Subject: Sterile syringe filter, 5 million a year

Hello,

We mould laboratory plastics in our own clean room. Our customers want a sterile, single-use filter that twists onto a syringe: a 13 mm syringe filter with a 0.22 µm PVDF membrane, the disc size their methods are validated for. They push up to 10 mL of water, buffer, culture medium or alcohol through it, often cloudy, into a vial or on through a needle. The samples go to trace analysis, so whatever touches them must leach as little as possible.

Both ends follow ISO 80369-7, with 6% tapers at least 7.5 mm long, edge breaks included. The inlet takes lock and slip syringes: mouth 4.270 to 4.315 mm, hub 6.73 mm at most, lugs 7.73 to 7.83 mm across and 2.7 to 3.5 mm wide. The syringe collar's thread has a 5 mm lead and 25° flanks. The outlet takes needle hubs, with a tip of 3.925 to 3.990 mm, and must hang freely in a 6 mm vial mouth.

Our blister pocket allows 19 mm across and 21 mm long. Used filters are incinerated by weight, so please stay under 1.2 g.

It must not leak at 6 bar or burst below 18 bar, from 4 to 45 °C. A fresh one should pass 8 mL of water a minute at 0.7 bar. After air is pushed in behind the sample, no more than 60 µL may stay behind. The lock must stand a 35 N pull, and 120 N mm of tightening by the fingers. We irradiate the packed filter at 25 kGy.

Staff pick the grade by colour at arm's length; this one is magenta.

We aim at €0.25 each before packing. Our presses inject one material at a time, and one operator minds a whole line, so nothing may need turning into position by hand.

Kind regards,
Head of product, laboratory ware

**Design reasoning**

## What the numbers leave me

- **Length:** the two tapers take 2 × 7.5 = 15 mm of the 21 mm. The housing gets about 6 mm.
- **Width:** 19 mm less the 13 mm disc leaves 3 mm a side for seat, joint and grip.
- **Pressure:** I rate the filter at 6.9 bar and 50 °C, above the 6 bar and 45 °C asked. If liquid creeps out to the 13.3 mm seat wall, the halves are pushed apart with 0.69 × π/4 × 13.3² = 96 N.
- **Lock:** a 35 N pull puts 17.5 N on each lug. The 120 N mm has to travel from the fingers to the hub.

## One resin for everything moulded

The moulded pieces come to about 1.1 cm³.

| Resin | Mass | Verdict |
|---|---|---|
| Polycarbonate | 1.1 × 1.2 = 1.3 g | clear, but too heavy and at risk of cracking in alcohol |
| PVDF | 1.1 × 1.78 = 2.0 g | bonds well to the membrane, but far too heavy and dear |
| Medical PP | 1.0 g | light, cheap, bears alcohols; milky |

I take PP in a radiation-stable grade. It also welds to itself, so no adhesive is needed.

## Shutting the way round the disc, closing the housing, showing the colour

| Question | Option | Outcome |
|---|---|---|
| Disc rim | rubber gasket | another piece to buy and place, and rubber in the sample |
| | dry pinch between the halves | I estimate that the housing opens by up to 0.035 mm at 6.9 bar, more than a 0.03 mm squeeze |
| | **heat seal to the seat** | tight without any squeeze |
| Closure | moulded ring alone | melt packed at perhaps 15 MPa meets an open joint and can reach the discs |
| | weld alone | tight, but shows no colour |
| | **weld, then a ring moulded round it** | two seals, and a second load path |
| Colour | pigmented half | pigment touches the sample |
| | **the same ring** | pigment stays outside the weld |

The ring is moulded in a second press, with the welded capsule as its insert. That suits presses that inject one material at a time.

## Carrying a 0.11 mm membrane

The open diameter is 10.4 mm, which gives 0.85 cm². Opening it to 11.4 mm would add 20% area but cut the flat seal seat from 1.05 to 0.55 mm wide.

Below the membrane, the outlet half has six ring grooves 0.4 mm wide and 0.25 mm deep, at 0.75 mm pitch. The lands between them are 0.35 mm wide, so no separate support mesh has to be bought. Two crossed channels link the grooves. The largest free circle, where channel and groove cross, is 0.4 × √2 = 0.57 mm.

An open 1.5 mm port would leave the membrane a span nearly four times the groove width. A web 0.8 mm thick therefore covers the bore, and a cross slot 0.4 mm wide goes through it.

Cloudy samples call for a coarse felt upstream. Eight ribs under the chamber roof lead the liquid outward. They stand 0.19 mm clear of the felt and stop the discs from lifting far.

## Liquid left behind

The bore widens from 1.5 mm at the port to 1.67 mm at the tip over 9.5 mm, and holds 19 µL. Grooves and slots hold 12 µL. The open part of the discs occupies 85 mm² × 0.26 mm = 22 µL, even if counted as all liquid. The sum is 53 µL. A bore 0.5 mm wider would bring it to 67 µL, over the limit.

## A weld that stops on plastic

The inlet half's round spigot, 13.7 mm, enters a 13.8 mm pilot at any angle. It then melts its way into a 13.3 mm wall: 0.2 mm of interference a side over 0.42 mm of travel. That displaces about 2.7 mm³, and a groove beside the seat holds 3.5 mm³.

The weld ends when the flange meets the top of the wall. This fixes the inlet half's land 0.13 mm above the seat, 0.03 mm into the 0.16 mm sealed rim. Welding force does not set the squeeze.

If the weld carried the 96 N alone, its shear stress would be 96 / (π × 13.5 × 0.42) = 5.4 MPa.

The outlet plate is 1.4 mm thick, and 1.15 mm under its grooves. With the wall taken as rigid and the ring's help left out, the stress at the flash groove is 0.75 × 0.69 × 6.65² / 1.15² = 17 MPa. Both plates at 2 mm would bring the mass to the 1.2 g limit.

## From fingers to lock

The inlet half's rim has eight notches, 0.3 mm deep, that the ring fills. At 120 N mm each carries 120 / 7.45 / 8 = 2 N, or 7.5 MPa on a 0.3 × 0.9 mm flank. The torque does not rest on the bond alone.

The lugs' undersides follow the collar's 25° flank and, over their leading half, its 5 mm lead. They bear on a face there, not on a corner.

## Pieces and processes

At 5 million a year, multi-cavity moulds suit all three moulded pieces.

| Piece | Material | Process | What it asks of the shape |
|---|---|---|---|
| Inlet half | PP medical | injection moulding; taper pin, two slides under the lugs | no parting line in the socket; gate on the flange, hidden by the ring |
| Outlet half | PP medical | injection moulding, straight pull | drafted grooves; an even plate out to the gated rim |
| Ring | PP medical, magenta | injection moulding round the capsule | flat faces over the sealed rim for the steel to shut off on |
| Membrane | hydrophilic PVDF, 13 × 0.11 mm | bought | flat seat, 0.15 mm of room a side |
| Prefilter | melt-blown PP felt, 13 × 0.15 mm | bought | shares that seat |

## Assembly, straight down

1. Set the outlet half in a nest, cone down.
2. Lay in the membrane, then the felt.
3. Seal both rims with one stroke of a hot die, and inspect by camera.
4. Drop in the inlet half and weld until the shoulders meet.
5. Seat the capsule in the ring mould by its cone, and inject the ring.
6. Test for leaks and blockage, then pack and irradiate.

## Check against the brief

| Target | Verdict |
|---|---|
| 13 mm disc, 0.22 µm PVDF | met by the bought membrane |
| 19 mm across, 21 mm long | met: 17.2 and 18.4 mm |
| Under 1.2 g | met: about 1.0 g |
| Inlet sizes | met as drawn: mouth 4.29 (4.270 to 4.315), depth 7.5 including a 0.1 mm lead-in, hub 6.0 (6.73 at most), lugs 7.78 × 3.2 mm (7.73 to 7.83 × 2.7 to 3.5); the mouth may come out only 0.02 mm smaller, so first mouldings must be measured |
| Outlet sizes | met as drawn: tip 3.96 mm (3.925 to 3.990), cone 8.8 mm including its end radii (7.5 at least); moulded tips to be measured too |
| 6 mm vial mouth | met: about 0.77 mm clear a side where the cone leaves the ring |
| No leak at 6 bar, 4 to 45 °C | to be tested |
| No burst below 18 bar | to be tested; estimated 35 bar at 23 °C, 23 bar at 50 °C, after local yielding at the flash groove |
| 8 mL/min at 0.7 bar | to be tested; estimated 10 to 17 with a membrane grade that passes 12 to 20 mL/min per cm². Slower grades are sold, so the order must name more than 8 / 0.85 = 9.4 |
| 10 mL of cloudy sample | to be tested |
| 60 µL left | 53 µL by volume; drops clinging in the chamber to be tested |
| 35 N pull, 120 N mm | open: the lug is thinnest at its leading end, and its root there may yield a little under hard tightening. Its stress at 120 N mm must be worked out, and the lug thickened if it yields; then to be tested |
| Low leaching | only PP and hydrophilic-treated PVDF touch the sample; extracts to be tested |
| 25 kGy | sterility and ageing to be tested |
| Magenta | met by the ring |
| One material per shot, no turning by hand | met |
| €0.25 | not costed; served by PP for everything moulded, moulded membrane support and no gasket |

Trade-offs I accept:

- Near full pressure the land can lift off the sealed rim. The heat seal then works alone, with the liquid pressing it down.
- Wet pores stop air, so the user must prime with the outlet up.
- Milky PP shows trapped air only dimly.

Two risks I don't accept:

- Small syringes can exceed the rating by hand: 60 N on the 4.7 mm plunger of a 1 mL syringe is 35 bar, which can burst a clogged filter in the user's hands. Before release, the blister's lid must therefore carry a printed warning: 6.9 bar at most, and only syringes of 10 mL or larger, where the same push on a 14.5 mm plunger gives 3.6 bar. Nothing in the filter itself stops a smaller syringe, so the risk remains for a user who ignores the print.
- Pulling the plunger back can tear the membrane, and the sample then passes unfiltered. The same print must forbid it; the ribs only limit how far the discs lift.

design.py (build123d, millimetres) builds the pieces and their assembly, and ends with product, the parts list, where each made piece names the folder of its shop programs. Its other words: bodies: what moves as one, the first standing still; joins: how the copies of a body hold; order: each copy with the way it comes from, and how far; in_place: wound, tied or threaded where it sits; yearly: how many are made in a year; spec: the ratings, loads, sizes and flows of such a product.

FILE: design.py
"""Sterile 13 mm syringe filter, PVDF 0.22 um: two discs heat-sealed to the outlet half, the inlet half welded over them, a ring moulded round both."""
from math import radians, tan

from build123d import *


# Every piece is built about Z, inlet up, with z = 0 on the membrane's seat.
DRAFT, RIB_DRAFT = 1, 10
SLOPE = tan(radians(DRAFT))

# Ring
RING_D, RING_WIDTH, RING_EDGE_R = 17.2, 4.8, 0.4  # widest at the parting line, by the back edge
RING_FRONT = 2.7
RING_BACK = RING_FRONT - RING_WIDTH
WINDOW_D, WINDOW_DEPTH, WINDOW_FLARE, WINDOW_EDGE_R = 11.1, 0.8, 0.05, 0.2
BACK_WINDOW_DEPTH = 0.7
LIP = 1.0  # over the inlet half's flange

# Filter discs. One stroke of a hot die seals their rims to the flat seat: PP fills the membrane's pores and the felt fuses solid.
DISC_D = 13.0  # nominal size of the filter
MEMBRANE_T, PREFILTER_T = 0.11, 0.15
FUSED_T, FUSED_RAMP = 0.05, 0.1  # the felt's rim
OPEN_D = 10.4  # 0.85 cm2 of open membrane
SQUEEZE = 0.03  # of the sealed rim by the inlet half's land, once the shoulders meet
LAND = MEMBRANE_T + FUSED_T - SQUEEZE

# Ultrasonic shear joint: the inlet half's spigot melts its way into the outlet half's wall until the shoulders meet
FLANGE_D, FLANGE_TOP = 15.2, RING_FRONT - LIP
SHOULDER = 0.8  # top of the wall and underside of the inlet half's flange
SEAT_D = DISC_D + 0.3  # the wall centres the discs
SHEAR = 0.2  # interference a side
SPIGOT_D = SEAT_D + 2 * SHEAR
PILOT_DEPTH, PILOT_PLAY, PILOT_FLARE = 0.2, 0.05, 0.05  # centres the spigot before it melts

# Both halves
CROWN = 0.1  # each face rises toward its hub; over the sealed rim it is flat, for the ring mould to shut off on
ROOT_R = 0.2

# Inlet half: female Luer lock, ISO 80369-7
LUER_TAPER = 0.06
SOCKET_D, SOCKET_DEPTH, SOCKET_LEAD = 4.29, 7.5, 0.1
HUB_D = 6.0
LUG_SPAN, LUG_WIDTH, LUG_THICK = 7.78, 3.2, 1.2
LUG_BEVEL, LUG_EDGE_R, LUG_ROOT_R = 0.1, 0.15, 0.4
LOCK_FLANK, LOCK_LEAD = 25, 5  # of the right-hand thread in the syringe's collar
ROOF = 0.6  # of the chamber
MOUTH = ROOF + SOCKET_DEPTH
INLET_FACE = RING_FRONT - WINDOW_DEPTH
FACE_D = WINDOW_D + 0.6  # the face runs on under the ring's lip
RIBS, RIB_WIDTH, RIB_START = 8, 0.4, 2.6
RIB_HIGH = 0.15  # clear of the prefilter, also while the ring mould clamps the capsule
KEYS, KEY_WIDTH, KEY_DEPTH = 8, 1.2, 0.3

# Outlet half: male Luer slip, ISO 80369-7
CONE_D, CONE_LENGTH, CONE_EDGE_R, CONE_ROOT_R = 3.96, 8.8, 0.2, 0.6
BORE_D = 1.5  # at the port
OUTLET_FACE = RING_BACK + BACK_WINDOW_DEPTH
TIP = OUTLET_FACE - CROWN - CONE_LENGTH
PORT_SPAN, PORT_DEPTH = 1.4, 0.8  # a cross slot in the web over the bore
GROOVES, GROOVE_PITCH, GROOVE_WIDTH, GROOVE_DEPTH = 6, 0.75, 0.4, 0.25

AXIS_HEIGHT = RING_D / 2
LUG_TURN = -42


def corners(section, *points):
    """The vertices of a half section that lie nearest to these points."""
    return [section.vertices().sort_by_distance(point)[0] for point in points]


def lug():
    """A Luer lock lug. Its underside has the flank of the collar's thread, and over the leading half its lead too."""
    hub, crest, under = HUB_D / 2, LUG_SPAN / 2, MOUTH - LUG_THICK
    root, reach = hub - ROOT_R / 10, LUG_SPAN - HUB_D  # the root's radius runs out just inside the hub
    # The room of the collar's thread
    with BuildSketch(Plane.XZ) as thread, Locations((root, under)):
        Polygon((0, 0), (0, -reach), (reach, -reach), (reach, reach * tan(radians(LOCK_FLANK))), align=None)
        fillet(corners(thread, (root, under)), LUG_ROOT_R)
    with BuildPart() as ear:
        with BuildSketch(Plane.XZ) as section:
            Polygon((hub - ROOT_R, under - LUG_ROOT_R), (crest, under - LUG_ROOT_R), (crest, MOUTH - LUG_BEVEL), (hub, MOUTH), (hub - ROOT_R, MOUTH), align=None)
            fillet(corners(section, (crest, MOUTH)), LUG_EDGE_R)
        revolve(axis=Axis.Z)
        Box(LUG_SPAN, LUG_WIDTH, 2 * MOUTH, align=(Align.MIN, Align.CENTER, Align.MIN), mode=Mode.INTERSECT)
        revolve(thread.sketch, Axis.Z, mode=Mode.SUBTRACT)
        sweep(thread.sketch, Helix(LOCK_LEAD, LOCK_LEAD / 8, hub, center=(0, 0, under), mode=Mode.PRIVATE), is_frenet=True, mode=Mode.SUBTRACT)
    return ear.part


def make_inlet_half():
    """As moulded: the spigot stands SHEAR into the outlet half's wall, and the weld melts that much into the trap."""
    rim, spigot, chamber, step = FLANGE_D / 2, SPIGOT_D / 2, OPEN_D / 2, FACE_D / 2
    root, mouth = (HUB_D / 2, INLET_FACE + CROWN), (SOCKET_D / 2, MOUTH)
    with BuildPart() as inlet:
        # Socket, chamber, land, spigot, shoulder, flange, face and hub
        with BuildSketch(Plane.XZ) as section:
            Polygon(
                mouth, ((SOCKET_D - LUER_TAPER * SOCKET_DEPTH) / 2, ROOF), (chamber - (ROOF - LAND) * SLOPE, ROOF), (chamber, LAND),
                (spigot, LAND), (spigot + (SHOULDER - LAND) * SLOPE, SHOULDER), (rim - (FLANGE_TOP - SHOULDER) * SLOPE, SHOULDER),
                (rim, FLANGE_TOP), (step, FLANGE_TOP), (step, INLET_FACE), (chamber, INLET_FACE), root, (HUB_D / 2, MOUTH), align=None)
            fillet(corners(section, root, (chamber, ROOF), (chamber, LAND)), ROOT_R)
            chamfer(corners(section, mouth), SOCKET_LEAD)
        revolve(axis=Axis.Z)
        # Radial ribs under the roof, seen through it
        with BuildSketch(Plane.XY.offset(ROOF)):
            length = chamber + RIB_WIDTH - RIB_START
            with PolarLocations(RIB_START + length / 2, RIBS):
                SlotOverall(length, RIB_WIDTH)
        extrude(amount=-RIB_HIGH, taper=RIB_DRAFT)
        for turn in (0, 180):
            add(lug().rotate(Axis.Z, turn))
        # Notches in the rim key the ring against the lock's torque
        with BuildSketch(Plane.XY.offset(SHOULDER)):
            with PolarLocations(rim, KEYS, start_angle=180 / KEYS):
                RectangleRounded(2 * KEY_DEPTH, KEY_WIDTH, ROOT_R)
        extrude(amount=FLANGE_TOP - SHOULDER, taper=DRAFT, mode=Mode.SUBTRACT)
    return inlet.part


def make_outlet_half():
    rim, seat, pilot = FLANGE_D / 2, SEAT_D / 2, SPIGOT_D / 2 + PILOT_PLAY
    root, tip = ((CONE_D + LUER_TAPER * CONE_LENGTH) / 2, OUTLET_FACE - CROWN), (CONE_D / 2, TIP)
    bore_at_tip = (BORE_D - (TIP + PORT_DEPTH) * SLOPE) / 2
    shear_top = SHOULDER - PILOT_DEPTH - SHEAR - PILOT_PLAY
    outer_groove = (OPEN_D - GROOVE_WIDTH) / 2
    with BuildPart() as outlet:
        # Bore, cone, face, wall, shoulder, pilot, shear step, the trap for the weld's flash, and the seat
        with BuildSketch(Plane.XZ) as section:
            trap = (seat - GROOVE_DEPTH * SLOPE, -GROOVE_DEPTH), (seat - GROOVE_WIDTH + GROOVE_DEPTH * tan(radians(RIB_DRAFT)), -GROOVE_DEPTH)
            Polygon(
                (0, 0), (0, -PORT_DEPTH), (BORE_D / 2, -PORT_DEPTH), (bore_at_tip, TIP), tip, root, (OPEN_D / 2, OUTLET_FACE), (rim, OUTLET_FACE),
                (rim - (SHOULDER - OUTLET_FACE) * SLOPE, SHOULDER), (pilot + PILOT_FLARE, SHOULDER), (pilot, SHOULDER - PILOT_DEPTH),
                (seat + shear_top * SLOPE, shear_top), *trap, (seat - GROOVE_WIDTH, 0), align=None)
            fillet(corners(section, root), CONE_ROOT_R)
            fillet(corners(section, *trap), GROOVE_DEPTH / 2)
            fillet(corners(section, tip), CONE_EDGE_R)
            # Concentric drain grooves
            with Locations([(outer_groove - i * GROOVE_PITCH, 0) for i in range(GROOVES)]):
                Trapezoid(GROOVE_WIDTH, GROOVE_DEPTH, 90 - RIB_DRAFT, rotation=180, align=(Align.CENTER, Align.MIN), mode=Mode.SUBTRACT)
        revolve(axis=Axis.Z)
        # Two channels cross the grooves and go through over the bore, so the membrane spans no more there than elsewhere
        for length, depth, draft in ((2 * outer_groove, GROOVE_DEPTH, RIB_DRAFT), (PORT_SPAN, PORT_DEPTH, DRAFT)):
            with BuildSketch(), PolarLocations(0, 2, start_angle=45, angular_range=180):
                Rectangle(length, GROOVE_WIDTH)
            extrude(amount=-depth, taper=draft, mode=Mode.SUBTRACT)
    return outlet.part


def make_membrane():
    with BuildPart() as disc:
        Cylinder(DISC_D / 2, MEMBRANE_T, align=(Align.CENTER, Align.CENTER, Align.MIN))
    return disc.part


def make_prefilter():
    """As sealed, with its rim fused flat; the inlet half's land presses SQUEEZE into that rim."""
    edge, free = DISC_D / 2, OPEN_D / 2
    with BuildPart() as disc:
        with BuildSketch(Plane.XZ), Locations((0, MEMBRANE_T)):
            Polygon((0, 0), (edge, 0), (edge, FUSED_T), (free + FUSED_RAMP, FUSED_T), (free, PREFILTER_T), (0, PREFILTER_T), align=None)
        revolve(axis=Axis.Z)
    return disc.part


def make_ring():
    window, seam = WINDOW_D / 2, FLANGE_D / 2 - 1.5 * KEY_DEPTH
    inner = [(window + WINDOW_FLARE, RING_FRONT), (window + WINDOW_FLARE, RING_BACK)]
    outer = [(RING_D / 2, RING_BACK), (RING_D / 2 - RING_WIDTH * SLOPE, RING_FRONT)]
    with BuildPart() as ring:
        with BuildSketch(Plane.XZ) as section:
            Polygon(
                inner[0], (window, INLET_FACE), (window, FLANGE_TOP), (seam, SHOULDER), (seam, OUTLET_FACE),
                (window, OUTLET_FACE), inner[1], *outer, align=None)
            fillet(corners(section, *outer), RING_EDGE_R)
            fillet(corners(section, *inner), WINDOW_EDGE_R)
        revolve(axis=Axis.Z)
        # The melt wraps the welded rim and fills the notches; it reaches neither the discs nor the liquid
        for insert in (make_outlet_half(), make_inlet_half()):
            add(insert, mode=Mode.SUBTRACT)
    return ring.part


if __name__ == "__main__":
    on_rim = Location((0, 0, AXIS_HEIGHT), (90, 0, LUG_TURN))
    assembly = Compound(children=[
        on_rim * make_outlet_half(),  # Outlet half-1
        on_rim * make_membrane(),  # Membrane-1
        on_rim * make_prefilter(),  # Prefilter-1
        on_rim * make_inlet_half(),  # Inlet half-1
        on_rim * make_ring(),  # Ring-1
    ])

CAPSULE = ["Outlet half-1", "Membrane-1", "Prefilter-1", "Inlet half-1"]
INLET_SIDE = [0, -1, 0]
INLET, OUTLET = [0, 1 - MOUTH, AXIS_HEIGHT], [0, -1 - TIP, AXIS_HEIGHT]  # just inside each mouth
BY_THE_RING = {"grip": "Ring-1", "at": [RING_D / 2, -(RING_FRONT + RING_BACK) / 2, AXIS_HEIGHT]}
BAR = 6.9

product = {
    "name": "Sterile single-use 13 mm syringe filter, PVDF 0.22 um",
    "yearly": 5000000,
    "pieces": {
        # Both halves are natural PP, which is milky rather than clear
        "Outlet half": {"folder": "outlet_half", "material": "PP medical", "finish": "frosted clear"},
        "Inlet half": {"folder": "inlet_half", "material": "PP medical", "finish": "frosted clear"},
        "Ring": {"folder": "ring", "material": "PP medical", "finish": "#c72d5d plastic"},
        "Membrane": {"bought": "hydrophilic PVDF filter membrane 0.22 um, disc 13 x 0.11", "material": "PVDF", "finish": "white plastic", "grams": 0.008},
        "Prefilter": {"bought": "melt-blown PP prefilter, disc 13 x 0.15", "material": "PP felt", "finish": "white plastic", "grams": 0.005},
    },
    "bodies": {"filter": [*CAPSULE, "Ring-1"]},
    "joins": [
        ["Membrane-1", "Outlet half-1", "weld"],  # heat seal: the seat's PP melts into the pores
        ["Prefilter-1", "Membrane-1", "weld"],  # the same stroke
        ["Inlet half-1", "Outlet half-1", "weld"],  # ultrasonic, shear joint
        ["Ring-1", "Inlet half-1", "overmould"],
        ["Ring-1", "Outlet half-1", "overmould"],
    ],
    "order": [
        {"group": "capsule", "steps": [{"put": CAPSULE[:1]}, *({"put": [copy], "from": INLET_SIDE, "travel": 5} for copy in CAPSULE[1:])]},
        {"put": ["@capsule"]},
        {"put": ["Ring-1"], "in_place": "poured"},  # injected round the capsule
    ],
    "spec": {
        "size": [RING_D, MOUTH - TIP, RING_D],
        "grams": 1.0,
        "mates": [["Inlet half-1", "luer female lock"], ["Outlet half-1", "luer male"]],
        "wetted": CAPSULE,
        "meets": ["water", "ethanol"],
        "range_c": [4, 50],
        "bar": BAR,
        "flows": [{"of": "water", "bar": BAR, "in": INLET, "out": OUTLET}],
        "loads": [
            {"in": "Inlet half-1", "bar": BAR},
            {"on": "Inlet half-1", "newtons": 35, "way": INLET_SIDE, "at": INLET},  # pull on the lock, shared by both lugs
        ],
        "acts": [
            # The hands are on the blister; the filter lies untouched in it
            {"act": "seal peel", "mate": "blister pack", "from": 0, "to": 35, "grip": "blister lid", "hold": "blister tray",
             "by": ["adhesive"], "curve": [[0, 0], [2, 7], [5, 4], [30, 4], [33, 6], [35, 0]], "source": "usual values"},
            {"act": "lift", "mate": "bench", "from": 0, "to": 50, **BY_THE_RING,
             "by": ["weight"], "curve": [[0, 0.01], [50, 0.01]], "source": "worked"},
            {"act": "luer lock on", "mate": "luer lock syringe", "from": 0, "to": 180, "hold": "syringe", **BY_THE_RING,
             "by": ["lugs in the collar's thread", "wedging of the taper"], "curve": [[0, 0], [20, 4], [150, 6], [165, 45], [180, 100]], "source": "worked"},
            {"act": "luer slip", "mate": "needle hub", "from": 0, "to": 5.5, "hold": "needle hub", **BY_THE_RING,
             "by": ["wedging of the taper"], "curve": [[0, 0], [5.1, 0.5], [5.5, 25]], "source": "worked"},
            # The hand is on the syringe. The first 0.6 mm fill the filter; then the force rises as the discs clog
            {"act": "syringe plunger", "mate": "10 ml luer lock syringe", "from": 0, "to": 60, "grip": "syringe plunger", "hold": "syringe barrel",
             "by": ["back pressure"], "curve": [[0, 0], [0.2, 8], [0.6, 6], [2, 22], [58, 45], [60, 55]], "source": "usual values"},
            {"act": "luer lock off", "mate": "luer lock syringe", "from": 180, "to": 0, "hold": "syringe", **BY_THE_RING,
             "by": ["friction in the taper"], "curve": [[180, 0], [177, 70], [165, 10], [150, 4], [0, 0]], "source": "worked"},
        ],
    },
}
